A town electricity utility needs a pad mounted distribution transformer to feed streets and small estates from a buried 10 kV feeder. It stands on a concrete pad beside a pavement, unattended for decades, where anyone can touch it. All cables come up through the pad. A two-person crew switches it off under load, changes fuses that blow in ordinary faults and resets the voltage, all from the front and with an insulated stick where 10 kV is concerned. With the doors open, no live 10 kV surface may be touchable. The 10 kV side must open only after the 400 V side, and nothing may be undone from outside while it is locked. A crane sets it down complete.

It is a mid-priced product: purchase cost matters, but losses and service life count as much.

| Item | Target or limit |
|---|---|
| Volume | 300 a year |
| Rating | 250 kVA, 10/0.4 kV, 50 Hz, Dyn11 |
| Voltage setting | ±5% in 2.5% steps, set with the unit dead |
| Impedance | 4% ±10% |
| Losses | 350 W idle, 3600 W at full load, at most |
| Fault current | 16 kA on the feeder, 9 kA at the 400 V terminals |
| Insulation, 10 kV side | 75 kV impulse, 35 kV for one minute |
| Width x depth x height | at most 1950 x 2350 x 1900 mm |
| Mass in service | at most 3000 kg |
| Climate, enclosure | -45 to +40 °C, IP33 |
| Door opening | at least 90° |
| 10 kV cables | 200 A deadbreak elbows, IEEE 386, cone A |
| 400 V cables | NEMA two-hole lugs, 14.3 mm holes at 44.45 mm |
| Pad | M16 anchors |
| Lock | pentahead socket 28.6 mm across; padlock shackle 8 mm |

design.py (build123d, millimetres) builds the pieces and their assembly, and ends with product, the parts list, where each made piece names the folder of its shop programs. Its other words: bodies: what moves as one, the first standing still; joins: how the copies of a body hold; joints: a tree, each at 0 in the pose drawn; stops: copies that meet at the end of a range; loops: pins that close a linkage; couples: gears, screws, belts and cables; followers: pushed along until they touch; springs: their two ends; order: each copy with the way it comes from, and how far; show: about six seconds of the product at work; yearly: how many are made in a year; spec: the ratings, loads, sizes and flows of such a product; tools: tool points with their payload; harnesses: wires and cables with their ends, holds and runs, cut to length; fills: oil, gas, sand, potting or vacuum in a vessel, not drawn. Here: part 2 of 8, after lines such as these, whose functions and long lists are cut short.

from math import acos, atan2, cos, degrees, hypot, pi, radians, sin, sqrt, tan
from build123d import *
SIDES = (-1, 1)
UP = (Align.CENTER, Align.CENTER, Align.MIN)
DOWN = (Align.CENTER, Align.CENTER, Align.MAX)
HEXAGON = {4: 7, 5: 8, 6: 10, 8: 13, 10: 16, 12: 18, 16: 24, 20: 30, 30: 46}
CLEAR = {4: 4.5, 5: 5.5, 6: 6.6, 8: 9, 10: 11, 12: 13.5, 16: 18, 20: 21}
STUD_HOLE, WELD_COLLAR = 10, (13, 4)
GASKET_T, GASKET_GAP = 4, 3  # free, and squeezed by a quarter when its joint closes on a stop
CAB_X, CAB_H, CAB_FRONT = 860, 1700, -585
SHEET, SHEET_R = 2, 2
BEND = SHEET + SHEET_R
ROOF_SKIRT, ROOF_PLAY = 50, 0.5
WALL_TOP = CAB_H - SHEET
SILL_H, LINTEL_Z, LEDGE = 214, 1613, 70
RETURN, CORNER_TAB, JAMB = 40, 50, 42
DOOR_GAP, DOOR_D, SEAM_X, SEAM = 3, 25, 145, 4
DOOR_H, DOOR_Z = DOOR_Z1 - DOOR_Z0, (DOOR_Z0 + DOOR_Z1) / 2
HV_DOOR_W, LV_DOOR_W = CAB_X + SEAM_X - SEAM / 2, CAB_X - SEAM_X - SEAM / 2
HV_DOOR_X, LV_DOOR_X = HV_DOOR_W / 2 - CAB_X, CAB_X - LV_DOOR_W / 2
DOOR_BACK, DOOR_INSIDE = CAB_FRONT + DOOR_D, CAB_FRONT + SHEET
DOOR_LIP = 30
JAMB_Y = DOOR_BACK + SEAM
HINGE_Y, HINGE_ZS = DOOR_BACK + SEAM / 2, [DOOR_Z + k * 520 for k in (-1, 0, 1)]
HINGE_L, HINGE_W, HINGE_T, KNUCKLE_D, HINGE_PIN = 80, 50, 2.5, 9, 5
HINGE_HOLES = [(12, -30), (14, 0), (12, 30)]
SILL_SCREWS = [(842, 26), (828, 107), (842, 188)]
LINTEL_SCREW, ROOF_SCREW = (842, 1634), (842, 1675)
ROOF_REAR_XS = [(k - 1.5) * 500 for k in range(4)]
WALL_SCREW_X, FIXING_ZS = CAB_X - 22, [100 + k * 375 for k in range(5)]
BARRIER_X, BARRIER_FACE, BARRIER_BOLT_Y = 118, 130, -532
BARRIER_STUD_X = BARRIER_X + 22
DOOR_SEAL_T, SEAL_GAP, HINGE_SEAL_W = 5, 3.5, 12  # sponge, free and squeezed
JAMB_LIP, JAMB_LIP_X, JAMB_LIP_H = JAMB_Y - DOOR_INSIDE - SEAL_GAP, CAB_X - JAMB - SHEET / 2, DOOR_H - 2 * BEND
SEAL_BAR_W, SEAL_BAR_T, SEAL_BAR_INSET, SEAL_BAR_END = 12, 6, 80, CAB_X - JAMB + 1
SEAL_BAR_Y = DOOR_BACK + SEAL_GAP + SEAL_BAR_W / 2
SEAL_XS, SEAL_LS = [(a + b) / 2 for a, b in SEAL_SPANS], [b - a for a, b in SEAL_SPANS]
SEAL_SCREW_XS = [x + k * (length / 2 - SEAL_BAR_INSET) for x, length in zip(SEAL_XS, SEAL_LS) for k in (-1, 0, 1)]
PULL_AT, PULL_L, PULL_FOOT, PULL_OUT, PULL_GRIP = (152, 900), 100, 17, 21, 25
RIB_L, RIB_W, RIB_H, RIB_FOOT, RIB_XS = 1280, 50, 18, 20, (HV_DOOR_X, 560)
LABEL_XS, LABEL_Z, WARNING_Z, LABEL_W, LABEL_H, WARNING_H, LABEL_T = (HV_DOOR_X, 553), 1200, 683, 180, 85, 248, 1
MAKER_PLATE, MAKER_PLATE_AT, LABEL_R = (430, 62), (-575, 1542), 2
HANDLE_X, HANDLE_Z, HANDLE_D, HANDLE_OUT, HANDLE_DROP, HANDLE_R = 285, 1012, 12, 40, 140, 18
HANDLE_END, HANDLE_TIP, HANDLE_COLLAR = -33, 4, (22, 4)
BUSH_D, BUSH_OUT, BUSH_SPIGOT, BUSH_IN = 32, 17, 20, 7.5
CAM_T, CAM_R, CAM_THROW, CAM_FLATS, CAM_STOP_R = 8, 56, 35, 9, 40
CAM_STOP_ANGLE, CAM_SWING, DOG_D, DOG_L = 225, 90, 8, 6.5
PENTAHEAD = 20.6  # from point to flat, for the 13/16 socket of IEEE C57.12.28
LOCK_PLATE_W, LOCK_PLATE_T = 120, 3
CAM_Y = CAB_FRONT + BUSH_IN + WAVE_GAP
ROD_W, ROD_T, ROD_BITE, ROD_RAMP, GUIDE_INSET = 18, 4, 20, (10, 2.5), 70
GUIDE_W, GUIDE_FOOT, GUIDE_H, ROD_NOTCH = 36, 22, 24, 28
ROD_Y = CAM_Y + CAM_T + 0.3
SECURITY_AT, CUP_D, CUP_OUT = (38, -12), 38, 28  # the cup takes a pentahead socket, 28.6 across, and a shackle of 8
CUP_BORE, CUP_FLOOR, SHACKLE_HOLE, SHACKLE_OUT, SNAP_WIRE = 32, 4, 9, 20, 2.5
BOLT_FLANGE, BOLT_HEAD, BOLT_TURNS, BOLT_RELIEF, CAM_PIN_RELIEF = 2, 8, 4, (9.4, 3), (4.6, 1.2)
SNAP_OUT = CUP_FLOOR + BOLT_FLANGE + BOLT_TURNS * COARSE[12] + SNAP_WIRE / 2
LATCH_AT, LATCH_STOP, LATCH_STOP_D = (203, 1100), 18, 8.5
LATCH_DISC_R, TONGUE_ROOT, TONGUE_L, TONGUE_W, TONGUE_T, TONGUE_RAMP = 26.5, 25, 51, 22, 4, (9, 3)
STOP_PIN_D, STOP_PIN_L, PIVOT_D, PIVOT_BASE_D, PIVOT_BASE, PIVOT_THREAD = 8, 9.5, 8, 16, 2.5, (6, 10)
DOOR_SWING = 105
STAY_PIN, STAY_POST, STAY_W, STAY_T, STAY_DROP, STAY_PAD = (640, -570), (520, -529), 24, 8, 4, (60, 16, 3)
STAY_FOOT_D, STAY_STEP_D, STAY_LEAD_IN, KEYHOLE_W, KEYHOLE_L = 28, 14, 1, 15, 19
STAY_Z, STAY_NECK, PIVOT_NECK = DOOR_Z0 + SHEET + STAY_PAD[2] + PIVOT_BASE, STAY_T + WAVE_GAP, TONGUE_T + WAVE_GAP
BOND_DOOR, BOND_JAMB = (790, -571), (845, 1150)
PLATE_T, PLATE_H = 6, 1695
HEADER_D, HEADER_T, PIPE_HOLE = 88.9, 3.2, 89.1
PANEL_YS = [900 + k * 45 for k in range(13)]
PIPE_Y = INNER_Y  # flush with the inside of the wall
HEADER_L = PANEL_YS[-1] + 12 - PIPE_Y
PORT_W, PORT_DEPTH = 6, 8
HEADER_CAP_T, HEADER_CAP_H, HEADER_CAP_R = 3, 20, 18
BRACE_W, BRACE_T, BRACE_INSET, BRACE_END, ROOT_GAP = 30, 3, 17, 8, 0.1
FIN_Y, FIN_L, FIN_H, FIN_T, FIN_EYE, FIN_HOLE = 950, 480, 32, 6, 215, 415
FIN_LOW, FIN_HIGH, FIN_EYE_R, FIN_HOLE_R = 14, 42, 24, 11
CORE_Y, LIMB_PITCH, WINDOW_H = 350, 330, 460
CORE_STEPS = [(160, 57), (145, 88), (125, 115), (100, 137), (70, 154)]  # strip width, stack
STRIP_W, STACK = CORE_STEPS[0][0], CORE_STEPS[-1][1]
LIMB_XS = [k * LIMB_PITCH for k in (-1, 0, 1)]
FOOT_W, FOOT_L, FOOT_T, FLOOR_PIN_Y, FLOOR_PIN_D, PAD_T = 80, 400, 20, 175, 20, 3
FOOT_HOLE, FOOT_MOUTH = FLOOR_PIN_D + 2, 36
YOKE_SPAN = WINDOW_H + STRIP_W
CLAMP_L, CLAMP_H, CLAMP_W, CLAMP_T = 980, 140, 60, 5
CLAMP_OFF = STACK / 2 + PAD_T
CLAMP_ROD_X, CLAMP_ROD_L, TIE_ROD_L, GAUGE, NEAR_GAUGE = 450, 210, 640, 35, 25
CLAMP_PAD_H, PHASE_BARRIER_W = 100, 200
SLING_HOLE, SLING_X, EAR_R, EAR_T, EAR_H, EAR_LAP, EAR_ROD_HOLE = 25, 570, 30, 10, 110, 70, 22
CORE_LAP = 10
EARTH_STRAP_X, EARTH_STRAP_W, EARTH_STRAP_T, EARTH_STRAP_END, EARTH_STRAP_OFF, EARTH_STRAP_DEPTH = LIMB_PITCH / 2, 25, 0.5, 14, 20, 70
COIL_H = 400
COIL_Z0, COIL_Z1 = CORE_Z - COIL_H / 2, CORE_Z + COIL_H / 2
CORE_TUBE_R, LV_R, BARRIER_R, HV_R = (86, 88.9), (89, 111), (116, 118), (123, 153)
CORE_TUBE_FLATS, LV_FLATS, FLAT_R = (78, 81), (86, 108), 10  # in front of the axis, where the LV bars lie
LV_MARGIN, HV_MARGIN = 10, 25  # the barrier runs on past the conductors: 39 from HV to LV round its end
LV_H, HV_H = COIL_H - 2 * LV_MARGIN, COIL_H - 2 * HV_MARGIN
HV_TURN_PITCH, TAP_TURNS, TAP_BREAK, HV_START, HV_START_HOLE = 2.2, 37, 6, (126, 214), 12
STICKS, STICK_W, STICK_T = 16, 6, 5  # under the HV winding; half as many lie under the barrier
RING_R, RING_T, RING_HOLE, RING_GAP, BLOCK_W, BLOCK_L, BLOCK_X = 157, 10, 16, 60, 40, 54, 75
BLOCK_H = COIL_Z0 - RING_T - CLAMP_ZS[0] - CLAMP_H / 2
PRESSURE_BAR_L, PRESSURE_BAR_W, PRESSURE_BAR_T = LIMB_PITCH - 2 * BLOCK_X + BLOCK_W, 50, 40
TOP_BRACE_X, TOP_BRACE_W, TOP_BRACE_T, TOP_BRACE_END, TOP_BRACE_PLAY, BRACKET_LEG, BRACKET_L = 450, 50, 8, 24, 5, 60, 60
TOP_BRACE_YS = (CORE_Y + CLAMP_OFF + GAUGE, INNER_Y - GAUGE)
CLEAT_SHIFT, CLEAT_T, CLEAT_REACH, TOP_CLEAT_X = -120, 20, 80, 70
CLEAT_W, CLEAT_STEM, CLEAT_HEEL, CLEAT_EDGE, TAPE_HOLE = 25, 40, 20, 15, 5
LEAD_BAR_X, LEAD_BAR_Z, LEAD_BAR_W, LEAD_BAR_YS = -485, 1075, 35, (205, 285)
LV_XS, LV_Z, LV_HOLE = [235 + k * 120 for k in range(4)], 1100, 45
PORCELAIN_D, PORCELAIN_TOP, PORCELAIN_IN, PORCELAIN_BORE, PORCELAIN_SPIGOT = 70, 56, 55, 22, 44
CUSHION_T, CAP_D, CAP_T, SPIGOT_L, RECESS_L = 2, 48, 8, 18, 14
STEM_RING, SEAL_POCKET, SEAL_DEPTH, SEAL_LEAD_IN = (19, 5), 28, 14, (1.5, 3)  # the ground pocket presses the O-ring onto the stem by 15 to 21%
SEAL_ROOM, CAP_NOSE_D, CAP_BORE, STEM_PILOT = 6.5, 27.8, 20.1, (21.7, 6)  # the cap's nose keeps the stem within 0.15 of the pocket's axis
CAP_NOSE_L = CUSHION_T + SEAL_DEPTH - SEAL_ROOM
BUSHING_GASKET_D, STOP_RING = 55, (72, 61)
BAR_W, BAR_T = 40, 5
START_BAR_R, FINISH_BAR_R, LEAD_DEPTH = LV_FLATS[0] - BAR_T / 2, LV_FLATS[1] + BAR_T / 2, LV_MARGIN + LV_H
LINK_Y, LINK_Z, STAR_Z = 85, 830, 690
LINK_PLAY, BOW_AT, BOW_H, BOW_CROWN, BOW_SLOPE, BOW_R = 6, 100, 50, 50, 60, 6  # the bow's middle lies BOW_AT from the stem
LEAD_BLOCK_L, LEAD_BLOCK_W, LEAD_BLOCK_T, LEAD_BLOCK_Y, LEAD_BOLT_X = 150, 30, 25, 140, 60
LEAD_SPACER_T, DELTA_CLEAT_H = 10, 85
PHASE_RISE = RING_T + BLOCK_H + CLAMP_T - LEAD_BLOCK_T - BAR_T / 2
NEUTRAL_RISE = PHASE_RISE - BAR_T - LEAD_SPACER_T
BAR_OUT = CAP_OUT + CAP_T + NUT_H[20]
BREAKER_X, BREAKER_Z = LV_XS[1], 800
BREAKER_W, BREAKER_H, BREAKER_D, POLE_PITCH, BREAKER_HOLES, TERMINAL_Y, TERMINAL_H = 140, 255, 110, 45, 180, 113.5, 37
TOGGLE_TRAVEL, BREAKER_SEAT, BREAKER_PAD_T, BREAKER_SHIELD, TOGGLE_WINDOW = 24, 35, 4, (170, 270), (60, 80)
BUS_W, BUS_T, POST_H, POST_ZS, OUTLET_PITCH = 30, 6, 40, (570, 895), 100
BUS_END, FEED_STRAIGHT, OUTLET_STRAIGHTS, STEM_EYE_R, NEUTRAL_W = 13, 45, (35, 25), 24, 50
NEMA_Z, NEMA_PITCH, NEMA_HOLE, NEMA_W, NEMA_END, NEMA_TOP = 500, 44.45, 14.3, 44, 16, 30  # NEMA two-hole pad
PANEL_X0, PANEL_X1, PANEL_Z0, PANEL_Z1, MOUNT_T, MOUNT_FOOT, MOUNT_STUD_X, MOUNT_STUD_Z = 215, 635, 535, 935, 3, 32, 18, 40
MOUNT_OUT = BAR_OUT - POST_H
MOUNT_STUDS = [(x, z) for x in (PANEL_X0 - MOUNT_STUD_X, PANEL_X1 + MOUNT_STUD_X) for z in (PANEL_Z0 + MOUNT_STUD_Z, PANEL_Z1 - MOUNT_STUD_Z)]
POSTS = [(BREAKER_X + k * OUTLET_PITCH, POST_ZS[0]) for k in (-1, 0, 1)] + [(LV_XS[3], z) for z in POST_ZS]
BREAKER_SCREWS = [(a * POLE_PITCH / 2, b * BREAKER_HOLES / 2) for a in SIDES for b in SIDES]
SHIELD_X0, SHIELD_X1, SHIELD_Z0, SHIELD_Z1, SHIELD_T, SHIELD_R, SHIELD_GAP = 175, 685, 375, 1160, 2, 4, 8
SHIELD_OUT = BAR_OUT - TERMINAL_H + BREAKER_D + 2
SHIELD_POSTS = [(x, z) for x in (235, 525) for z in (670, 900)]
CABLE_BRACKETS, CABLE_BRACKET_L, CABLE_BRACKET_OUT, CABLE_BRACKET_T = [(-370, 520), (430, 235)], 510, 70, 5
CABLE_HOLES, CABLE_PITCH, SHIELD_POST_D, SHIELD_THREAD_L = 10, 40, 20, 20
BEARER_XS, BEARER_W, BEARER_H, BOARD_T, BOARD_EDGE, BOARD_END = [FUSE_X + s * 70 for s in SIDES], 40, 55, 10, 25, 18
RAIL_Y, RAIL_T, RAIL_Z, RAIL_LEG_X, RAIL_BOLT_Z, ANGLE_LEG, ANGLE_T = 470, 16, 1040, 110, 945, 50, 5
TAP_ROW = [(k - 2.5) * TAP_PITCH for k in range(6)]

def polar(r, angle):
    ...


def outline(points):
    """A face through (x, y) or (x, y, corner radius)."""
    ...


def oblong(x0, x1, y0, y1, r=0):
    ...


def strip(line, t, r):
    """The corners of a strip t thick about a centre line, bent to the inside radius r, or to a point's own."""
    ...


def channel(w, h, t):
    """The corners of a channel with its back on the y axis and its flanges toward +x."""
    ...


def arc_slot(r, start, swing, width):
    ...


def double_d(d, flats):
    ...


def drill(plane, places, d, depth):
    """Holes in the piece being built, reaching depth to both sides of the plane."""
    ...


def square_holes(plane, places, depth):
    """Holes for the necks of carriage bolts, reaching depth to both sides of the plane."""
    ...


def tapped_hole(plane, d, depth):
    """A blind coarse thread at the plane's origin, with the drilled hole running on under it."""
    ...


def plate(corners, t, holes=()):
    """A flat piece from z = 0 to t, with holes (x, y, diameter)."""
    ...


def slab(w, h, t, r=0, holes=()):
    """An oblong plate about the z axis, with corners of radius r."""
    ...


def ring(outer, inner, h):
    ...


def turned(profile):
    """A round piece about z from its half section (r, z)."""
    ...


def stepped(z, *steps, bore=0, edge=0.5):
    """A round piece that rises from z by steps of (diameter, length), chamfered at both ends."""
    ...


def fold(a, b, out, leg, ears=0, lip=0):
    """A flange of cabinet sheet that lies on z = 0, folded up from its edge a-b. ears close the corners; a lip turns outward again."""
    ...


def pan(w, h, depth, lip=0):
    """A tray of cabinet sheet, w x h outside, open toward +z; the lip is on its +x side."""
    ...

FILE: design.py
def make_header():
    """Pipe along z with a port toward +y for each panel. It lies level, so it vents and drains through the tank."""
    with BuildPart() as header:
        add(ring(HEADER_D, HEADER_D - 2 * HEADER_T, HEADER_L))
        with Locations(*[(0, HEADER_D / 2, y - PIPE_Y) for y in PANEL_YS]):
            Box(HEADER_D, 2 * PORT_DEPTH, PORT_W, mode=Mode.SUBTRACT)
    floor = Plane.XZ.offset(PORT_DEPTH - HEADER_D / 2)  # the lands between the ports are faces of their own
    return Solid(Shell([land for face in header.faces() for land in (face.split(floor, Keep.ALL) if face.geom_type == GeomType.CYLINDER else [face])]))


def make_header_cap():
    r, t, h, knuckle = HEADER_D / 2, HEADER_CAP_T, HEADER_CAP_H, HEADER_CAP_R
    return turned([(r - t, 0), (r, 0), (r, h, knuckle), (0, h), (0, h - t), (r - t, h - t, knuckle - t)])


def make_radiator_brace():
    return plate(oblong(-BRACE_END, PANEL_YS[-1] - PANEL_YS[0] + BRACE_END, -BRACE_W / 2, BRACE_W / 2), BRACE_T)


def make_lifting_fin():
    with BuildPart() as fin:
        with BuildSketch():
            add(outline([(0, 0), (FIN_L, 0), (FIN_L, FIN_HIGH, 6), (0, FIN_LOW, 12)]))
            with Locations((FIN_EYE, FIN_H)):
                Circle(FIN_EYE_R)
            with Locations((FIN_EYE, FIN_H), (FIN_HOLE, FIN_H - FIN_HOLE_R)):
                Circle(FIN_HOLE_R, mode=Mode.SUBTRACT)
        extrude(amount=FIN_T)
    return fin.part


# ---------------------------------------------------------------- cabinet

def make_left_side_wall():
    """Drawn flat: x is the product's y, y its height, and the flanges rise into the cabinet."""
    x0, x1, y0, y1, jamb = DOOR_INSIDE + BEND, -BEND, BEND, WALL_TOP - BEND, JAMB_Y + BEND
    with BuildPart() as wall:
        with BuildSketch():
            add(outline([(x0, y0), (x1, y0), (x1, y1), (x0, y1), (x0, LINTEL_Z), (jamb, LINTEL_Z), (jamb, SILL_H), (x0, SILL_H)]))
            add(outline(oblong(x0, x0 + RETURN - SHEET, 0, y0)))
        extrude(amount=SHEET)
        fold((x1, y0), (x1, y1), (1, 0), RETURN)
        fold((x0, y1), (x1, y1), (0, 1), RETURN)
        fold((x0 + RETURN, y0), (x1, y0), (0, -1), RETURN)
        fold((jamb, SILL_H + SHEET), (jamb, LINTEL_Z - SHEET), (-1, 0), JAMB, lip=JAMB_LIP)  # the lip enters the door's pan and bars the seam
        with Locations(*[(JAMB_Y, DOOR_Z + s * (JAMB_LIP_H / 2 + BEND), JAMB - SHEET_R) for s in SIDES]):
            Box(2 * DOOR_D, 2 * BEND, 2 * BEND, align=UP, mode=Mode.SUBTRACT)
        fold((x0, y0), (x0, SILL_H - BEND), (-1, 0), CORNER_TAB)
        fold((x0, LINTEL_Z + BEND), (x0, y1), (-1, 0), CORNER_TAB)
        drill(Plane.YZ, [(z, CAB_X - WALL_SCREW_X) for z in FIXING_ZS], CLEAR[8], SHEET)
        square_holes(Plane.YZ.offset(DOOR_INSIDE), [(z, CAB_X - x) for x, z in [*SILL_SCREWS, LINTEL_SCREW, ROOF_SCREW]], SHEET)
        drill(Plane.YZ.offset(JAMB_Y), [(BOND_JAMB[1], CAB_X - BOND_JAMB[0])], 6, SHEET)
        drill(Plane.XY, [(HINGE_Y + a, z + b) for z in HINGE_ZS for a, b in HINGE_HOLES], CLEAR[4], SHEET)
    return wall.part


def make_right_side_wall():
    with BuildPart() as wall:
        add(make_left_side_wall())
        mirror(about=Plane.XY, mode=Mode.REPLACE)
    return wall.part


def front_member(line, ledge_z, screws):
    """Sill or lintel, with its face on y = 0. The notch in its ledge takes a latch rod."""
    with BuildPart() as member:
        with BuildSketch(Plane.YZ):
            add(outline(strip(line, SHEET, SHEET_R)))
        extrude(amount=CAB_X - SHEET - 0.5, both=True)
        square_holes(Plane.XZ, [(s * x, z) for s in SIDES for x, z in screws], SHEET)
        drill(Plane.XY.offset(ledge_z), [(BARRIER_STUD_X, BARRIER_BOLT_Y - CAB_FRONT)], CLEAR[8], SHEET)
        drill(Plane.XY.offset(ledge_z), [(x, SEAL_BAR_Y - CAB_FRONT) for x in SEAL_SCREW_XS], CLEAR[6], SHEET)
        with BuildSketch(Plane.XY.offset(ledge_z)):
            add(outline(oblong(HANDLE_X - ROD_NOTCH / 2, HANDLE_X + ROD_NOTCH / 2, ROD_Y - CAB_FRONT - 0.3, LEDGE + 5, 2)))
        extrude(amount=SHEET, both=True, mode=Mode.SUBTRACT)
    return member.part


def make_sill():
    m = SHEET / 2
    with BuildPart() as sill:
        add(front_member([(RETURN, m), (m, m), (m, SILL_H - m), (LEDGE, SILL_H - m)], SILL_H, SILL_SCREWS))
        drill(Plane.XY.offset(SILL_H), [(s * STAY_POST[0], STAY_POST[1] - CAB_FRONT) for s in SIDES], CLEAR[8], SHEET)
    return sill.part


def make_lintel():
    m = SHEET / 2
    return front_member([(LEDGE, m), (m, m), (m, PLATE_H - LINTEL_Z)], 0, [(x, z - LINTEL_Z) for x, z in (LINTEL_SCREW, ROOF_SCREW)])


ROOF_D = PLATE_T - CAB_FRONT + 2 * SHEET
ROOF_Y = CAB_FRONT - SHEET + ROOF_D / 2


def make_roof():
    """Drawn upside down, with its front toward +y. Like walls, sill and lintel, it is undone only by nuts inside the locked cabinet."""
    with BuildPart() as roof:
        add(pan(2 * (CAB_X + ROOF_PLAY + SHEET), ROOF_D, ROOF_SKIRT))
        square_holes(Plane.XZ.offset(-ROOF_D / 2), [(s * ROOF_SCREW[0], CAB_H - ROOF_SCREW[1]) for s in SIDES], SHEET)
        square_holes(Plane.XZ.offset(ROOF_D / 2), [(x, CAB_H - ROOF_SCREW[1]) for x in ROOF_REAR_XS], SHEET)
    return roof.part


def make_barrier():
    """Between the HV and LV compartments, drawn flat like the side walls."""
    face, foot, x1 = HINGE_Y + BEND, CAB_FRONT + LEDGE + 5, -BEND
    y0, y1 = SILL_H + BEND, LINTEL_Z - BEND
    with BuildPart() as barrier:
        with BuildSketch():
            add(outline([(foot, BEND), (x1, BEND), (x1, PLATE_H), (foot, PLATE_H), (foot, y1), (face, y1), (face, y0), (foot, y0)]))
        extrude(amount=SHEET)
        fold((x1, BEND), (x1, PLATE_H), (1, 0), RETURN)
        fold((face, y0), (face, y1), (-1, 0), BARRIER_FACE, ears=SHEET_R)
        fold((face, y0), (foot - 5, y0), (0, -1), RETURN)
        fold((face, y1), (foot - 5, y1), (0, 1), RETURN)
        drill(Plane.YZ, [(z, BARRIER_STUD_X - BARRIER_X) for z in FIXING_ZS], STUD_HOLE, SHEET)
        for z in (SILL_H, LINTEL_Z):
            drill(Plane.XZ.offset(-z), [(BARRIER_BOLT_Y, BARRIER_STUD_X - BARRIER_X)], CLEAR[8], SHEET)
        drill(Plane.YZ.offset(HINGE_Y), [(LATCH_AT[1], LATCH_AT[0] - BARRIER_X)], PIVOT_D + 0.2, SHEET)
        drill(Plane.YZ.offset(HINGE_Y), [(LATCH_AT[1], LATCH_AT[0] + LATCH_STOP - BARRIER_X)], CLEAR[5], SHEET)
    return barrier.part


def door(w, hinge_side, lip=0):
    with BuildPart() as leaf:
        add(pan(w, DOOR_H, DOOR_D, lip))
        holes = [(z + b - DOOR_Z, HINGE_Y - a - CAB_FRONT) for z in HINGE_ZS for a, b in HINGE_HOLES]
        drill(Plane.YZ.offset(hinge_side * w / 2), holes, CLEAR[4], SHEET)
        drill(Plane.XZ.offset(-DOOR_H / 2), [(hinge_side * (STAY_PIN[0] - CAB_X + w / 2), STAY_PIN[1] - CAB_FRONT)], PIVOT_D + 0.2, SHEET)
        drill(Plane.XZ.offset(DOOR_H / 2), [(hinge_side * (BOND_DOOR[0] - CAB_X + w / 2), BOND_DOOR[1] - CAB_FRONT)], 6, SHEET)
    return leaf.part


def make_hv_door():
    return door(HV_DOOR_W, -1, DOOR_LIP)


def make_lv_door():
    x, y = HANDLE_X - LV_DOOR_X, DOOR_Z - HANDLE_Z
    with BuildPart() as leaf:
        add(door(LV_DOOR_W, 1))
        drill(Plane.XY, [(x, y), (x + SECURITY_AT[0], y - SECURITY_AT[1])], BUSH_SPIGOT + 0.2, SHEET)
        with Locations((x, 0, ROD_Y + ROD_T / 2 - CAB_FRONT)):
            Box(ROD_NOTCH, DOOR_H + 2, ROD_T + 2, mode=Mode.SUBTRACT)  # for the latch rods
    return leaf.part


def make_door_rib():
    m, x = SHEET / 2, RIB_W / 2
    with BuildPart() as rib:
        with BuildSketch(Plane.XZ):
            add(outline(strip([(-x - RIB_FOOT, m), (-x, m), (-x, RIB_H), (x, RIB_H), (x, m), (x + RIB_FOOT, m)], SHEET, SHEET_R)))
        extrude(amount=RIB_L / 2, both=True)
    return rib.part


def seal_bar(length):
    """Step on sill and lintel behind a door, tapped M6. It stops a wire that is pushed through the gap, and carries the seal."""
    return slab(length, SEAL_BAR_W, SEAL_BAR_T, holes=[(k * (length / 2 - SEAL_BAR_INSET), 0, 6) for k in (-1, 0, 1)])


def make_long_door_step():
    return seal_bar(SEAL_LS[0])


def make_short_door_step():
    return seal_bar(SEAL_LS[1])


def make_door_seal():  # sponge strip on the step's face, which the door's edge meets head on
    return slab(SEAL_LS[0], SEAL_BAR_T, DOOR_SEAL_T)


def make_short_door_seal():
    return slab(SEAL_LS[1], SEAL_BAR_T, DOOR_SEAL_T)


def make_jamb_seal():  # inside the door, where it closes on the jamb's lip
    return slab(JAMB_LIP_H, HINGE_SEAL_W, DOOR_SEAL_T)


def make_door_pull():  # on the HV door's lip, where the LV door covers it
    m = SHEET / 2
    with BuildPart() as pull:
        with BuildSketch(Plane.XZ):
            add(outline(strip([(0, m), (PULL_FOOT, m), (PULL_FOOT, PULL_OUT - m), (PULL_FOOT + PULL_GRIP, PULL_OUT - m)], SHEET, SHEET_R)))
        extrude(amount=PULL_L / 2, both=True)
    return pull.part


def make_compartment_plate():
    return slab(LABEL_W, LABEL_H, LABEL_T, LABEL_R)


def make_warning_plate():
    x, r = LABEL_W / 2, LABEL_R
    return plate([(-x, 0, r), (x, 0, r), (x, LABEL_H, r), (0, WARNING_H, r), (-x, LABEL_H, r)], LABEL_T)


def make_maker_plate():
    return slab(*MAKER_PLATE, LABEL_T, LABEL_R)


# ---------------------------------------------------------------- door lock and stays

def make_door_handle():
    """Bent rod; z = 0 is the door's face. Its inner end is threaded M12 and has two flats for the cam."""
    with BuildPart() as handle:
        with BuildLine(Plane.YZ) as path:
            FilletPolyline((0, HANDLE_END), (0, HANDLE_OUT), (-HANDLE_DROP, HANDLE_OUT), (-HANDLE_DROP, HANDLE_TIP), radius=HANDLE_R)
        with BuildSketch(Plane.XY.offset(HANDLE_END)):
            Circle(HANDLE_D / 2)
        sweep(path=path.line)
        with Locations(*[(s * (CAM_FLATS / 2 + 2), 0, CAB_FRONT - CAM_Y) for s in SIDES]):
            Box(4, HANDLE_D, -HANDLE_END, align=DOWN, mode=Mode.SUBTRACT)
    return handle.part


def make_handle_collar():
    return stepped(0, HANDLE_COLLAR, bore=HANDLE_D + 0.1)


def make_handle_bush():
    return stepped(-BUSH_IN, (BUSH_SPIGOT, BUSH_IN), (BUSH_D, BUSH_OUT), bore=HANDLE_D + 0.2, edge=1)


def make_latch_cam():
    with BuildPart() as cam:
        with BuildSketch():
            Circle(CAM_R)
            add(double_d(HANDLE_D + 0.2, CAM_FLATS + 0.2), mode=Mode.SUBTRACT)
            add(arc_slot(CAM_STOP_R, CAM_STOP_ANGLE - CAM_SWING, CAM_SWING, STOP_PIN_D + 0.4), mode=Mode.SUBTRACT)
            with Locations((0, CAM_THROW), (0, -CAM_THROW)):
                Circle(3, mode=Mode.SUBTRACT)  # M6
            with Locations(SECURITY_AT):
                Circle(CLEAR[DOG_D] / 2, mode=Mode.SUBTRACT)
        extrude(amount=CAM_T)
    return cam.part


def make_cam_pin():  # shoulder screw M6, set with thread lock
    neck = ROD_T + 0.6
    with BuildPart() as pin:
        add(stepped(-CAM_T, (6, CAM_T - CAM_PIN_RELIEF[1]), CAM_PIN_RELIEF, (PIVOT_D, neck + 1)))
        with BuildSketch(Plane.XY.offset(neck)):
            RegularPolygon(HEXAGON[8] / 2, 6, major_radius=False)
        extrude(amount=4)
    return pin.part


def latch_rod(length):
    """The ramp at its tip draws the door in."""
    x, (ramp, drop) = ROD_W / 2, ROD_RAMP
    with BuildPart() as rod:
        add(plate([(-x, -x, x), (x, -x, x), (x, length - ramp), (x - 4, length), (4 - x, length), (-x, length - ramp)], ROD_T, [(0, 0, PIVOT_D + 0.2)]))
        with BuildSketch(Plane.YZ):
            add(outline([(length - ramp, ROD_T), (length, ROD_T - drop), (length, ROD_T)]))
        extrude(amount=x, both=True, mode=Mode.SUBTRACT)
    return rod.part


def make_upper_latch_rod():
    return latch_rod(LINTEL_Z + ROD_BITE - HANDLE_Z - CAM_THROW)


def make_lower_latch_rod():
    return latch_rod(HANDLE_Z - CAM_THROW - SILL_H + ROD_BITE)


def make_rod_guide():
    with BuildPart() as guide:
        with BuildSketch(Plane.YZ):
            add(outline(strip([(GUIDE_FOOT, SHEET / 2), (0, SHEET / 2), (0, GUIDE_H)], SHEET, SHEET_R)))
        extrude(amount=GUIDE_W / 2, both=True)
        with Locations((0, 0, ROD_Y + ROD_T / 2 - DOOR_INSIDE)):
            Box(ROD_W + 0.6, 2 * SHEET, ROD_T + 0.6, mode=Mode.SUBTRACT)
    return guide.part


def make_lock_plate():  # stiffens the door behind handle and security bolt
    holes = [(0, 0, BUSH_SPIGOT + 0.2), (*SECURITY_AT, BUSH_SPIGOT + 0.2), (*polar(CAM_STOP_R, CAM_STOP_ANGLE), STOP_PIN_D + 0.1)]
    return slab(LOCK_PLATE_W, LOCK_PLATE_W, LOCK_PLATE_T, 6, holes)


def make_stop_pin():
    return stepped(0, (STOP_PIN_D, STOP_PIN_L))


def make_lock_cup():
    """Shrouds the security bolt. A snap ring keeps the bolt captive, and a padlock's shackle passes over its head."""
    with BuildPart() as cup:
        add(stepped(-BUSH_IN, (BUSH_SPIGOT, BUSH_IN), (CUP_D, CUP_OUT), bore=12))
        with Locations((0, 0, CUP_FLOOR)):
            Cylinder(CUP_BORE / 2, CUP_OUT, align=UP, mode=Mode.SUBTRACT)
        with Locations((0, 0, SNAP_OUT)):
            Cylinder((CUP_BORE + SNAP_WIRE) / 2, SNAP_WIRE + 0.2, mode=Mode.SUBTRACT)
        drill(Plane.XZ, [(0, SHACKLE_OUT)], SHACKLE_HOLE, CUP_D)
    return cup.part


def make_security_bolt():  # pentagon head on a flange, M12, with a dog point that blocks the cam
    with BuildPart() as bolt:
        add(stepped(-BUSH_IN - DOG_L, (DOG_D, DOG_L), (12, BUSH_IN + CUP_FLOOR - BOLT_RELIEF[1]), BOLT_RELIEF, (CUP_BORE - 0.4, BOLT_FLANGE), edge=0.3))
        with BuildSketch(Plane.XY.offset(CUP_FLOOR + BOLT_FLANGE)):
            RegularPolygon(PENTAHEAD / (1 + cos(pi / 5)), 5)
        extrude(amount=BOLT_HEAD)
    return bolt.part


def pivot_pin(spigot, neck):
    return stepped(-spigot, (PIVOT_D, spigot), (PIVOT_BASE_D, PIVOT_BASE), (PIVOT_D, neck), PIVOT_THREAD)


def make_pivot_pin():
    return pivot_pin(SHEET, PIVOT_NECK)


def make_stay_pin():
    return pivot_pin(SHEET + STAY_PAD[2], STAY_NECK)


def make_stay_pad():  # spreads the stay's load along the door's flange
    return slab(*STAY_PAD, 3, [(0, 0, PIVOT_D + 0.2)])


def make_stay_post():  # the stay slides on its step
    top = STAY_Z - SILL_H
    with BuildPart() as post:
        add(stepped(-12, (8, 12), (STAY_FOOT_D, top - STAY_DROP), (STAY_STEP_D, STAY_DROP), (PIVOT_D, STAY_NECK), PIVOT_THREAD))
        chamfer(post.edges().filter_by(GeomType.CIRCLE).filter_by_position(Axis.Z, top - 0.1, top + 0.1).sort_by(SortBy.RADIUS)[-1], STAY_LEAD_IN)
    return post.part


def make_hv_latch():  # turns over the HV door's lip and draws it in from 2.5 ajar, by a ramp along its edge and round its tip
    edge, (ramp, rise) = -TONGUE_W / 2, TONGUE_RAMP
    with BuildPart() as latch:
        with BuildSketch():
            Circle(LATCH_DISC_R)
            add(outline(oblong(-TONGUE_L, 0, edge, -edge, 6)))
            Circle(PIVOT_D / 2 + 0.1, mode=Mode.SUBTRACT)
            add(arc_slot(LATCH_STOP, 0, 90, LATCH_STOP_D + 0.3), mode=Mode.SUBTRACT)
        extrude(amount=TONGUE_T)
        with BuildSketch(Plane.YZ.offset(-TONGUE_L)):
            add(outline([(edge, 0), (edge + ramp, 0), (edge, rise)]))
        extrude(amount=TONGUE_L - TONGUE_ROOT, mode=Mode.SUBTRACT)
        with BuildSketch(Plane.XZ):
            add(outline([(-TONGUE_L, 0), (ramp - TONGUE_L, 0), (-TONGUE_L, rise)]))
        extrude(amount=TONGUE_W, both=True, mode=Mode.SUBTRACT)
    return latch.part


def stay_span(swing):
    """From the pin on the door to the post on the sill."""
    hinge = Vector(CAB_X + KNUCKLE_D / 2, HINGE_Y)
    return (hinge + (Vector(*STAY_PIN) - hinge).rotate(Axis.Z, swing) - Vector(*STAY_POST)).length


def make_door_stay():
    """With the door open, its keyhole drops over the post's step and holds it both ways against the wind; it is lifted to shut the door.
    A gust of 25 m/s on the HV door pushes it with 2.2 kN, and it buckles at 6 kN."""
    shut, wide, slot = stay_span(0) - 6, stay_span(DOOR_SWING), PIVOT_D + 0.3
    with BuildPart() as stay:
        with BuildSketch():
            add(outline(oblong(-STAY_W / 2, wide + STAY_T, -STAY_W / 2, STAY_W / 2, STAY_W / 2)))
            Circle(PIVOT_D / 2 + 0.1, mode=Mode.SUBTRACT)
            with Locations((wide + (PIVOT_D - KEYHOLE_L) / 2, 0)):
                SlotOverall(KEYHOLE_L + 2 * STAY_T, KEYHOLE_W + 2 * STAY_T)
                SlotOverall(KEYHOLE_L, KEYHOLE_W, mode=Mode.SUBTRACT)
            with Locations(((shut + wide) / 2, 0)):
                SlotCenterToCenter(wide - shut, slot, mode=Mode.SUBTRACT)
        extrude(amount=STAY_T)
    return stay.part


# ---------------------------------------------------------------- core and coils

def core_bar(mitres):
    """Stepped packets of strip along x, stacked along z. Their books are sheared long and short in turn, so that limbs and yokes
    interleave; mitres gives a book's outline."""
    with BuildPart() as bar:
        for (width, stack), (_, inner) in zip(CORE_STEPS, [(0, 0), *CORE_STEPS]):
            book = (stack - inner) / 4
            for k, side in enumerate(SIDES):
                with BuildSketch(Plane.XY.offset(inner / 2 + k * book)):
                    add(outline(mitres(side * CORE_LAP / 2)))
                    Rectangle(CLAMP_L, width, mode=Mode.INTERSECT)
                extrude(amount=book)
        mirror(about=Plane.XY)
    return bar.part


def make_yoke():
    x, w = LIMB_PITCH, STRIP_W * 0.6
    return core_bar(lambda lap: [(a, b - lap) for a, b in ((-x - w, -w), (x + w, -w), (x - w, w), (w, w), (0, 0), (-w, w), (w - x, w))])


def make_upper_yoke():
    """Laid book by book into the limbs once the coils are on. Two of its sheets part round the earth strap."""
    with BuildPart() as yoke:
        add(make_yoke())
        with Locations((-EARTH_STRAP_X, -STRIP_W / 2, EARTH_STRAP_OFF)):
            Box(EARTH_STRAP_W + 2, 2 * EARTH_STRAP_DEPTH + 2, EARTH_STRAP_T, mode=Mode.SUBTRACT)
    return yoke.part


def make_outer_limb():
    x, w = YOKE_SPAN / 2, STRIP_W * 0.6
    return core_bar(lambda lap: [(-x - lap - w, -w), (x + lap + w, -w), (x + lap - w, w), (w - x - lap, w)])


def make_centre_limb():
    x, w = YOKE_SPAN / 2, STRIP_W * 0.6
    return core_bar(lambda lap: [(-x - lap, 0), (w - x - lap, -w), (x + lap - w, -w), (x + lap, 0), (x + lap - w, w), (w - x - lap, w)])


def core_clamp(inner, outer):
    """Channel along x with its flanges toward +y; inner (at -z, toward the coils) and outer flange have holes (x, y, bolt)."""
    with BuildPart() as clamp:
        with BuildSketch(Plane.YZ):
            add(outline(channel(CLAMP_W, CLAMP_H, CLAMP_T)))
        extrude(amount=CLAMP_L / 2, both=True)
        drill(Plane.XZ, [(s * CLAMP_ROD_X, 0) for s in SIDES], CLEAR[16], CLAMP_T)
        for side, holes in ((-1, inner + [(s * LIMB_PITCH / 2, GAUGE, 12) for s in SIDES]), (1, outer)):
            for x, y, m in holes:
                drill(Plane.XY.offset(side * CLAMP_H / 2), [(x, y)], CLEAR[m], CLAMP_T)
    return clamp.part


def make_lower_clamp():
    return core_clamp([], [(s * LIMB_PITCH, GAUGE, 12) for s in SIDES])


def make_upper_front_clamp():
    inner = [(-x, GAUGE, 10) for x in [LIMB_XS[0] + CLEAT_SHIFT, *LIMB_XS]]
    return core_clamp(inner, [(-x, NEAR_GAUGE, 10) for x in [*BEARER_XS, TOP_CLEAT_X, EARTH_STRAP_X]])


def make_upper_rear_clamp():
    outer = [(x, NEAR_GAUGE, 10) for x in [*BEARER_XS, -RAIL_LEG_X, RAIL_LEG_X]] + [(s * TOP_BRACE_X, GAUGE, 12) for s in SIDES]
    return core_clamp([(x, GAUGE, 10) for x in LIMB_XS], outer)


def pressure_bar(*holes):
    """It lies in a clamp under a tie rod's nut and bridges from end block to end block, so that the flange is only squeezed between them.
    The 30 kN that flatten the rod's spring washer bend it with 140 MPa."""
    return slab(PRESSURE_BAR_L, PRESSURE_BAR_W, PRESSURE_BAR_T, holes=[(0, 0, CLEAR[12]), *holes])


def make_pressure_bar():
    return pressure_bar()


def make_tapped_pressure_bar():  # M10 for a lead cleat
    return pressure_bar((LIMB_PITCH / 2 + CLEAT_SHIFT, 0, 10))


def make_lifting_ear():
    """Welded to the back of an upper clamp's web, with the origin in the clamp's middle. Its eye stands clear of the flange and the fuse board,
    so that a shackle stands upright in it under a spreader beam. Two ears alone bear twice the weight of core and coils with 50 MPa."""
    end, h, tip, top = CLAMP_L / 2, EAR_H / 2, SLING_X + EAR_R, CLAMP_H / 2 + EAR_R
    knee = end + EAR_R / 2
    return plate([(end - EAR_LAP, -h, 6), (end, -h, EAR_R), (tip, tip - end - h, EAR_R), (tip, top, EAR_R), (knee + top - h, top, EAR_R), (knee, h, EAR_R),
                  (end - EAR_LAP, h, 6)], EAR_T, [(SLING_X, CLAMP_H / 2, SLING_HOLE), (CLAMP_ROD_X, 0, EAR_ROD_HOLE)])

def make_core_foot():
    """Tapped M12 for the clamps. Its countersinks lead it onto the floor pins and clear their welds."""
    holes = [(0, s * y, d) for s in SIDES for y, d in ((CLAMP_OFF + GAUGE, 12), (FLOOR_PIN_Y, FOOT_HOLE))]
    with BuildPart() as foot:
        add(slab(FOOT_W, FOOT_L, FOOT_T, holes=holes))
        mouths = foot.edges().filter_by(GeomType.CIRCLE).group_by(Axis.Z)[0].sort_by(SortBy.RADIUS)[-2:]
        chamfer(mouths, (FOOT_MOUTH - FOOT_HOLE) / 2)
    return foot.part


def make_foot_pad():
    return slab(FOOT_W, STACK, PAD_T)


def make_clamp_pad():
    return slab(2 * LIMB_PITCH + STRIP_W, CLAMP_PAD_H, PAD_T)


def make_core_earth_strap():
    """The core's only earth: from the clamp's flange, clear over the sheets' edges, and down between two sheets, where the clamps squeeze it."""
    t, reach = EARTH_STRAP_T, CLAMP_OFF + NEAR_GAUGE - EARTH_STRAP_OFF
    with BuildPart() as strap:
        with BuildSketch(Plane.YZ):
            add(outline(strip([(-EARTH_STRAP_END, t / 2), (reach, t / 2), (reach, -PAD_T - EARTH_STRAP_DEPTH)], t, 2 * t)))
        extrude(amount=EARTH_STRAP_W / 2, both=True)
        drill(Plane.XY, [(0, 0)], CLEAR[10], t)
    return strap.part


def coil_tube(radii, h):
    return ring(2 * radii[1], 2 * radii[0], h)


def flatted_circle(r, flat):
    with BuildSketch() as section:
        Circle(r)
        with Locations((0, -flat - r)):
            Rectangle(2 * r, 2 * r, mode=Mode.SUBTRACT)
        fillet(section.vertices().group_by(Axis.Y)[0], FLAT_R)
    return section.sketch


def flatted_tube(radii, flats, h):
    with BuildPart() as tube:
        with BuildSketch():
            add(flatted_circle(radii[1], flats[1]))
            add(flatted_circle(radii[0], flats[0]), mode=Mode.SUBTRACT)
        extrude(amount=h)
    return tube.part


def make_core_tube():  # the start bar lies on its flat
    return flatted_tube(CORE_TUBE_R, CORE_TUBE_FLATS, COIL_H)


def make_lv_winding():  # copper foil with epoxy-dotted paper between the turns; the first turn begins on the inner flat, the last ends on the outer
    return flatted_tube(LV_R, LV_FLATS, LV_H)


def make_lv_edge_strip():  # paper wound in beside the foil, which passes on the clamps' pressure
    return flatted_tube(LV_R, LV_FLATS, LV_MARGIN)


def make_barrier_tube():
    return coil_tube(BARRIER_R, COIL_H)


def make_hv_winding():
    """Ten layers of enamelled wire, from the top of the innermost to the top of the outermost. That layer is broken in the middle
    and tapped 37 and 74 turns to each side, which leaves 1398, 1435, 1472, 1509 or all turns in circuit."""
    return coil_tube(HV_R, HV_H)


def make_lower_edge_strip():  # paper wound in beside the HV layers
    return coil_tube(HV_R, HV_MARGIN)


def make_upper_edge_strip():  # the start of the HV winding rises through its notch
    with BuildPart() as edge:
        add(coil_tube(HV_R, HV_MARGIN))
        drill(Plane.XY, [polar(*HV_START)], HV_START_HOLE, HV_MARGIN)
    return edge.part


def make_duct_stick():
    return plate(oblong(0, STICK_T, -STICK_W / 2, STICK_W / 2), COIL_H)


def end_ring(notched):
    """Its holes let oil through the ducts; the upper ring has a gap for the LV leads and a hole for the HV start."""
    with BuildPart() as end:
        with BuildSketch():
            Circle(RING_R)
            Circle(CORE_TUBE_R[0], mode=Mode.SUBTRACT)
            with PolarLocations(sum(BARRIER_R) / 2, STICKS, 180 / STICKS):
                Circle(RING_HOLE / 2, mode=Mode.SUBTRACT)
            if notched:
                add(outline(oblong(-RING_GAP / 2, RING_GAP / 2, -RING_R, 0)), mode=Mode.SUBTRACT)
                with Locations(polar(*HV_START)):
                    Circle(HV_START_HOLE / 2, mode=Mode.SUBTRACT)
        extrude(amount=RING_T)
    return end.part


def make_lower_end_ring():
    return end_ring(False)


def make_upper_end_ring():
    return end_ring(True)


def make_end_block():
    return slab(BLOCK_W, BLOCK_L, BLOCK_H)


def make_phase_barrier():
    return slab(PHASE_BARRIER_W, WINDOW_H, PAD_T)


def make_top_brace():
    """Its slot takes up the tolerance of the welded tank."""
    x, span = TOP_BRACE_W / 2, TOP_BRACE_YS[1] - TOP_BRACE_YS[0]
    with BuildPart() as brace:
        with BuildSketch():
            add(outline(oblong(-x, x, -TOP_BRACE_END, span + TOP_BRACE_END, 6)))
            Circle(CLEAR[12] / 2, mode=Mode.SUBTRACT)
            with Locations((0, span)):
                SlotCenterToCenter(2 * TOP_BRACE_PLAY, CLEAR[12], rotation=90, mode=Mode.SUBTRACT)
        extrude(amount=TOP_BRACE_T)
    return brace.part


def make_lead_cleat():
    return plate(oblong(-CLEAT_W / 2, CLEAT_W / 2, -CLEAT_HEEL, CLEAT_REACH), CLEAT_T, [(0, 0, CLEAR[10]), (0, CLEAT_REACH - CLEAT_EDGE, TAPE_HOLE)])


def make_lead_bar():
    holes = [(0, GAUGE, CLEAR[12])] + [(0, y - PLATE_T - 8, TAPE_HOLE) for y in LEAD_BAR_YS]  # for the tape, beside each lead
    return plate(oblong(-LEAD_BAR_W / 2, LEAD_BAR_W / 2, 0, LEAD_BAR_YS[-1] + CLEAT_EDGE), CLEAT_T, holes)


def tee_cleat(row, y, d):
    """Bolted to a clamp at the origin, with a row of holes across its head."""
    x = row[-1] + CLEAT_EDGE
    half = [(CLEAT_STEM / 2, -CLEAT_HEEL), (CLEAT_STEM / 2, y - CLEAT_EDGE, 6), (x, y - CLEAT_EDGE), (x, y + CLEAT_EDGE)]
    return plate(half + [(-a, *rest) for a, *rest in half[::-1]], CLEAT_T, [(0, 0, CLEAR[10])] + [(a, y, d) for a in row])


def make_tap_cleat():
    """The six tap leads of a coil are taped to its head, each through a hole."""
    return tee_cleat(TAP_ROW, CLEAT_REACH - CLEAT_EDGE, TAPE_HOLE)


def make_lv_cleat():
    """Its head carries a block, a spacer and a delta cleat, which grip both LV leads of a coil against the forces of a short circuit."""
    return tee_cleat([s * LEAD_BOLT_X for s in SIDES], CORE_Y - CLAMP_OFF - GAUGE - LEAD_BLOCK_Y, CLEAR[10])


def lead_block(t):
    return slab(LEAD_BLOCK_L, LEAD_BLOCK_W, t, holes=[(s * LEAD_BOLT_X, 0, CLEAR[10]) for s in SIDES])


def make_lead_block():
    return lead_block(LEAD_BLOCK_T)


def make_lead_spacer():
    return lead_block(LEAD_SPACER_T)


def make_delta_cleat():
    """It hangs under the LV leads, and its stem carries the long link of the delta, 55 clear of the coils."""
    half = [(LEAD_BLOCK_L / 2, 0), (LEAD_BLOCK_L / 2, -LEAD_BLOCK_T), (CLEAT_STEM / 2, -LEAD_BLOCK_T, 8), (CLEAT_STEM / 2, -DELTA_CLEAT_H)]
    with BuildPart() as cleat:
        add(plate(half + [(-x, *rest) for x, *rest in half[::-1]], LEAD_BLOCK_W, [(0, CLEAT_EDGE - DELTA_CLEAT_H, TAPE_HOLE)]))
        drill(Plane.XZ, [(s * LEAD_BOLT_X, LEAD_BLOCK_W / 2) for s in SIDES], CLEAR[10], LEAD_BLOCK_T)
    return cleat.part


# ---------------------------------------------------------------- LV bars and bushings

def coil_lead(r, rise, face_y, end_z):
    """Bar across the whole width of the foil, r in front of the coil's axis, then forward under the clamp; its end leg's front lies on face_y."""
    y = face_y + BAR_T / 2 - CORE_Y
    with BuildPart() as lead:
        with BuildSketch(Plane.YZ):
            add(outline(strip([(-r, -LEAD_DEPTH), (-r, rise), (y, rise), (y, end_z - COIL_Z1)], BAR_T, BAR_T)))
        extrude(amount=BAR_W / 2, both=True)
    return lead.part


def make_phase_lead():  # the start bar, inside the first turn
    with BuildPart() as lead:
        add(coil_lead(START_BAR_R, PHASE_RISE, LINK_Y - BAR_T, LINK_Z + BAR_W / 2))
        drill(Plane.XZ, [(0, LINK_Z - COIL_Z1)], CLEAR[12], CORE_Y)
    return lead.part


def make_neutral_lead():  # the finish bar, outside the last turn
    return coil_lead(FINISH_BAR_R, NEUTRAL_RISE, LINK_Y, STAR_Z - BAR_W / 2)


def make_star_bar():
    return plate(oblong(LIMB_XS[0] - LV_XS[3] - BAR_W / 2, BAR_W / 2, -BAR_W / 2, BAR_W / 2), BAR_T, [(0, 0, CLEAR[12])])


LINK_STARTS = [(x, LINK_Z) for x in LIMB_XS] + [(LV_XS[3], STAR_Z)]


def link_bar(k):
    """From a coil's lead, at the origin, to a bushing's stem. The slot takes up where the core comes to stand; the bow gives to what
    it moves afterwards, in transport and by heat, with under 0.5 kN a millimetre on the porcelain."""
    length = hypot(LV_XS[k] - LINK_STARTS[k][0], LV_Z - LINK_STARTS[k][1])
    m, middle, crown = BAR_T / 2, round(length) - BOW_AT, BOW_CROWN / 2
    foot = crown + BOW_H / tan(radians(BOW_SLOPE))
    bow = [(middle - foot, m), (middle - crown, m - BOW_H), (middle + crown, m - BOW_H), (middle + foot, m)]
    with BuildPart() as bar:
        with BuildSketch(Plane.XZ):
            add(outline(strip([(-BAR_W / 2 - LINK_PLAY, m), *bow, (round(length) + STEM_EYE_R, m)], BAR_T, BOW_R)))
        extrude(amount=BAR_W / 2, both=True)
        with BuildSketch():
            SlotCenterToCenter(2 * LINK_PLAY, CLEAR[12])
        extrude(amount=BAR_T, mode=Mode.SUBTRACT)
        drill(Plane.XY, [(length, 0)], CLEAR[20], BAR_T)
    return bar.part


def make_link_bar_a():
    return link_bar(0)


def make_link_bar_b():
    return link_bar(1)


def make_link_bar_c():
    return link_bar(2)


def make_link_bar_n():
    return link_bar(3)


def make_outer_insulator():
    r, bore, top = PORCELAIN_D / 2, PORCELAIN_BORE / 2, PORCELAIN_TOP
    pocket, (flare, cone) = SEAL_POCKET / 2, SEAL_LEAD_IN
    return turned([(bore, -SPIGOT_L), (PORCELAIN_SPIGOT / 2, -SPIGOT_L, 2), (PORCELAIN_SPIGOT / 2, GASKET_GAP), (r, GASKET_GAP, 2), (r, 16, 4), (25, 22, 4), (25, 32, 3),
                   (r - 2, 34, 2), (r - 2, 40, 3), (25, 46, 4), (25, top, 2),
                   (pocket + flare, top), (pocket, top - cone), (pocket, top - SEAL_DEPTH), (bore, top - SEAL_DEPTH)])


def make_inner_insulator():
    r, bore = PORCELAIN_D / 2, PORCELAIN_BORE / 2
    return turned([(LV_HOLE / 2, 0), (r, 0, 2), (r, 22, 5), (25, 32, 5), (25, PORCELAIN_IN, 2), (bore, PORCELAIN_IN), (bore, RECESS_L), (LV_HOLE / 2, RECESS_L, 2)])


STEM_COLLAR_Y, STEM_IN, STEM_OUT = PLATE_T + CUSHION_T + PORCELAIN_IN, LINK_Y + 31, BAR_OUT + 32


def make_bushing_stem():
    """The pilot at its collar centres it in the inner insulator's ground bore."""
    return stepped(-STEM_IN, (20, STEM_IN - LINK_Y), (40, LINK_Y - STEM_COLLAR_Y), STEM_PILOT, (20, STEM_COLLAR_Y + STEM_OUT - STEM_PILOT[1]), edge=1.5)


def make_bushing_cap():
    """Its nose closes the O-ring's groove, centres the stem's plain shank in the pocket, and takes the side load of the bars."""
    bore, nose, edge = CAP_BORE / 2, CAP_NOSE_D / 2, 0.3
    return turned([(bore, -CAP_NOSE_L), (nose - edge, -CAP_NOSE_L), (nose, edge - CAP_NOSE_L), (nose, 0), (CAP_D / 2, 0), (CAP_D / 2, 3), (19, CAP_T), (bore, CAP_T)])


def make_cap_cushion():
    return ring(CAP_D, SEAL_POCKET, CUSHION_T)


def make_bushing_gasket():
    return ring(BUSHING_GASKET_D, PORCELAIN_SPIGOT, GASKET_T)


def make_bushing_stop_ring():  # the porcelain closes on it, and the gasket then fills 81% of the room inside
    return ring(*STOP_RING, GASKET_GAP)


def make_bushing_cushion():
    return ring(PORCELAIN_D, PORCELAIN_SPIGOT + 0.5, CUSHION_T)


def make_breaker_mount():
    """Hat section on the front plate; its origin lies behind the breaker's centre."""
    m, x0, x1 = MOUNT_T / 2, PANEL_X0 - BREAKER_X, PANEL_X1 - BREAKER_X
    line = [(x0 - MOUNT_FOOT, m), (x0, m), (x0, MOUNT_OUT - m), (x1, MOUNT_OUT - m), (x1, m), (x1 + MOUNT_FOOT, m)]
    with BuildPart() as mount:
        with BuildSketch(Plane.XZ.offset(BREAKER_Z - PANEL_Z1)):
            add(outline(strip(line, MOUNT_T, MOUNT_T)))
        extrude(amount=PANEL_Z1 - PANEL_Z0)
        drill(Plane.XY, [(x - BREAKER_X, z - BREAKER_Z) for x, z in MOUNT_STUDS], STUD_HOLE, MOUNT_T)
        drill(Plane.XY, [(x - BREAKER_X, z - BREAKER_Z) for x, z in POSTS + SHIELD_POSTS], CLEAR[8], MOUNT_OUT)
        drill(Plane.XY, BREAKER_SCREWS, CLEAR[5], MOUNT_OUT)
    return mount.part


def make_breaker_shield():
    return slab(*BREAKER_SHIELD, POST_H - TERMINAL_H, 4, [(x, y, CLEAR[5]) for x, y in BREAKER_SCREWS])


def make_touch_shield():
    """Clear hood over the live LV bars, open below for the cables. Its front lies on z = 0, with a window for the breaker's toggle."""
    m, bend, leg = SHIELD_T / 2, SHIELD_T + SHIELD_R, SHIELD_GAP - SHIELD_OUT
    x0, x1, top = SHIELD_X0 + m, SHIELD_X1 - m, SHIELD_Z1 - m
    with BuildPart() as shield:
        with BuildSketch(Plane.XZ.offset(bend - SHIELD_Z1)):
            add(outline(strip([(x0, leg), (x0, m), (x1, m), (x1, leg)], SHIELD_T, SHIELD_R)))
        extrude(amount=SHIELD_Z1 - bend - SHIELD_Z0)
        with BuildSketch(Plane.YZ.offset(SHIELD_X0 + bend + 1)):
            add(outline(strip([(top - 2 * bend, m), (top, m), (top, leg)], SHIELD_T, SHIELD_R)))
        extrude(amount=SHIELD_X1 - SHIELD_X0 - 2 * bend - 2)
        with BuildSketch():
            with Locations((BREAKER_X, BREAKER_Z)):
                RectangleRounded(*TOGGLE_WINDOW, 6)
        extrude(amount=SHIELD_T, mode=Mode.SUBTRACT)
        drill(Plane.XY, SHIELD_POSTS, STUD_HOLE, SHIELD_T)
    return shield.part


def make_shield_post():  # M8 in both ends
    length = SHIELD_OUT - MOUNT_OUT
    with BuildPart() as post:
        add(stepped(0, (SHIELD_POST_D, length)))
        for end in (Plane.XY.offset(length), -Plane.XY):
            tapped_hole(end, 8, SHIELD_THREAD_L)
    return post.part


def make_cable_bracket():
    """Bridge of flat bar on two feet, to which the cables are cleated."""
    end, low, high = CABLE_BRACKET_L / 2, CABLE_BRACKET_T / 2, CABLE_BRACKET_OUT - CABLE_BRACKET_T / 2
    half = [(end - BAR_W, high), (end - BAR_W, low), (end, low)]
    with BuildPart() as bracket:
        with BuildSketch(Plane.XZ):
            add(outline(strip([(-x, z) for x, z in half[::-1]] + half, CABLE_BRACKET_T, CABLE_BRACKET_T)))
        extrude(amount=BAR_W / 2, both=True)
        drill(Plane.XY, [((k - (CABLE_HOLES - 1) / 2) * CABLE_PITCH, 0) for k in range(CABLE_HOLES)], CLEAR[10], CABLE_BRACKET_OUT)
    return bracket.part


def feed_bar(shift):
    """From a breaker terminal, at the origin, up to a bushing's stem."""
    top = LV_Z - BREAKER_Z - TERMINAL_Y
    with BuildPart() as bar:
        with BuildSketch():
            add(outline(strip([(0, -BUS_END), (0, FEED_STRAIGHT), (shift, top - FEED_STRAIGHT), (shift, top)], BUS_W, 10)))
            with Locations((shift, top)):
                Circle(STEM_EYE_R)
                Circle(CLEAR[20] / 2, mode=Mode.SUBTRACT)
            Circle(CLEAR[10] / 2, mode=Mode.SUBTRACT)
        extrude(amount=BUS_T)
    return bar.part


def make_outer_feed_bar():
    return feed_bar(LV_XS[2] - BREAKER_X - POLE_PITCH)


def make_centre_feed_bar():
    return feed_bar(0)


def outlet_bar(shift):
    """From a breaker terminal, at the origin, down over a post to a NEMA two-hole pad."""
    post, pad = (z - BREAKER_Z + TERMINAL_Y for z in (POST_ZS[0], NEMA_Z))
    with BuildPart() as bar:
        with BuildSketch():
            add(outline(strip([(0, BUS_END), (0, -OUTLET_STRAIGHTS[0]), (shift, post + OUTLET_STRAIGHTS[1]), (shift, pad)], BUS_W, 10)))
            add(outline(oblong(shift - NEMA_W / 2, shift + NEMA_W / 2, pad - NEMA_PITCH - NEMA_END, pad + NEMA_TOP, 4)))
        extrude(amount=BUS_T)
        drill(Plane.XY, [(0, 0)], CLEAR[10], BUS_T)
        drill(Plane.XY, [(shift, post)], CLEAR[8], BUS_T)
        drill(Plane.XY, [(shift, pad), (shift, pad - NEMA_PITCH)], NEMA_HOLE, BUS_T)
    return bar.part


def make_outer_outlet_bar():
    return outlet_bar(OUTLET_PITCH - POLE_PITCH)


def make_centre_outlet_bar():
    return outlet_bar(0)
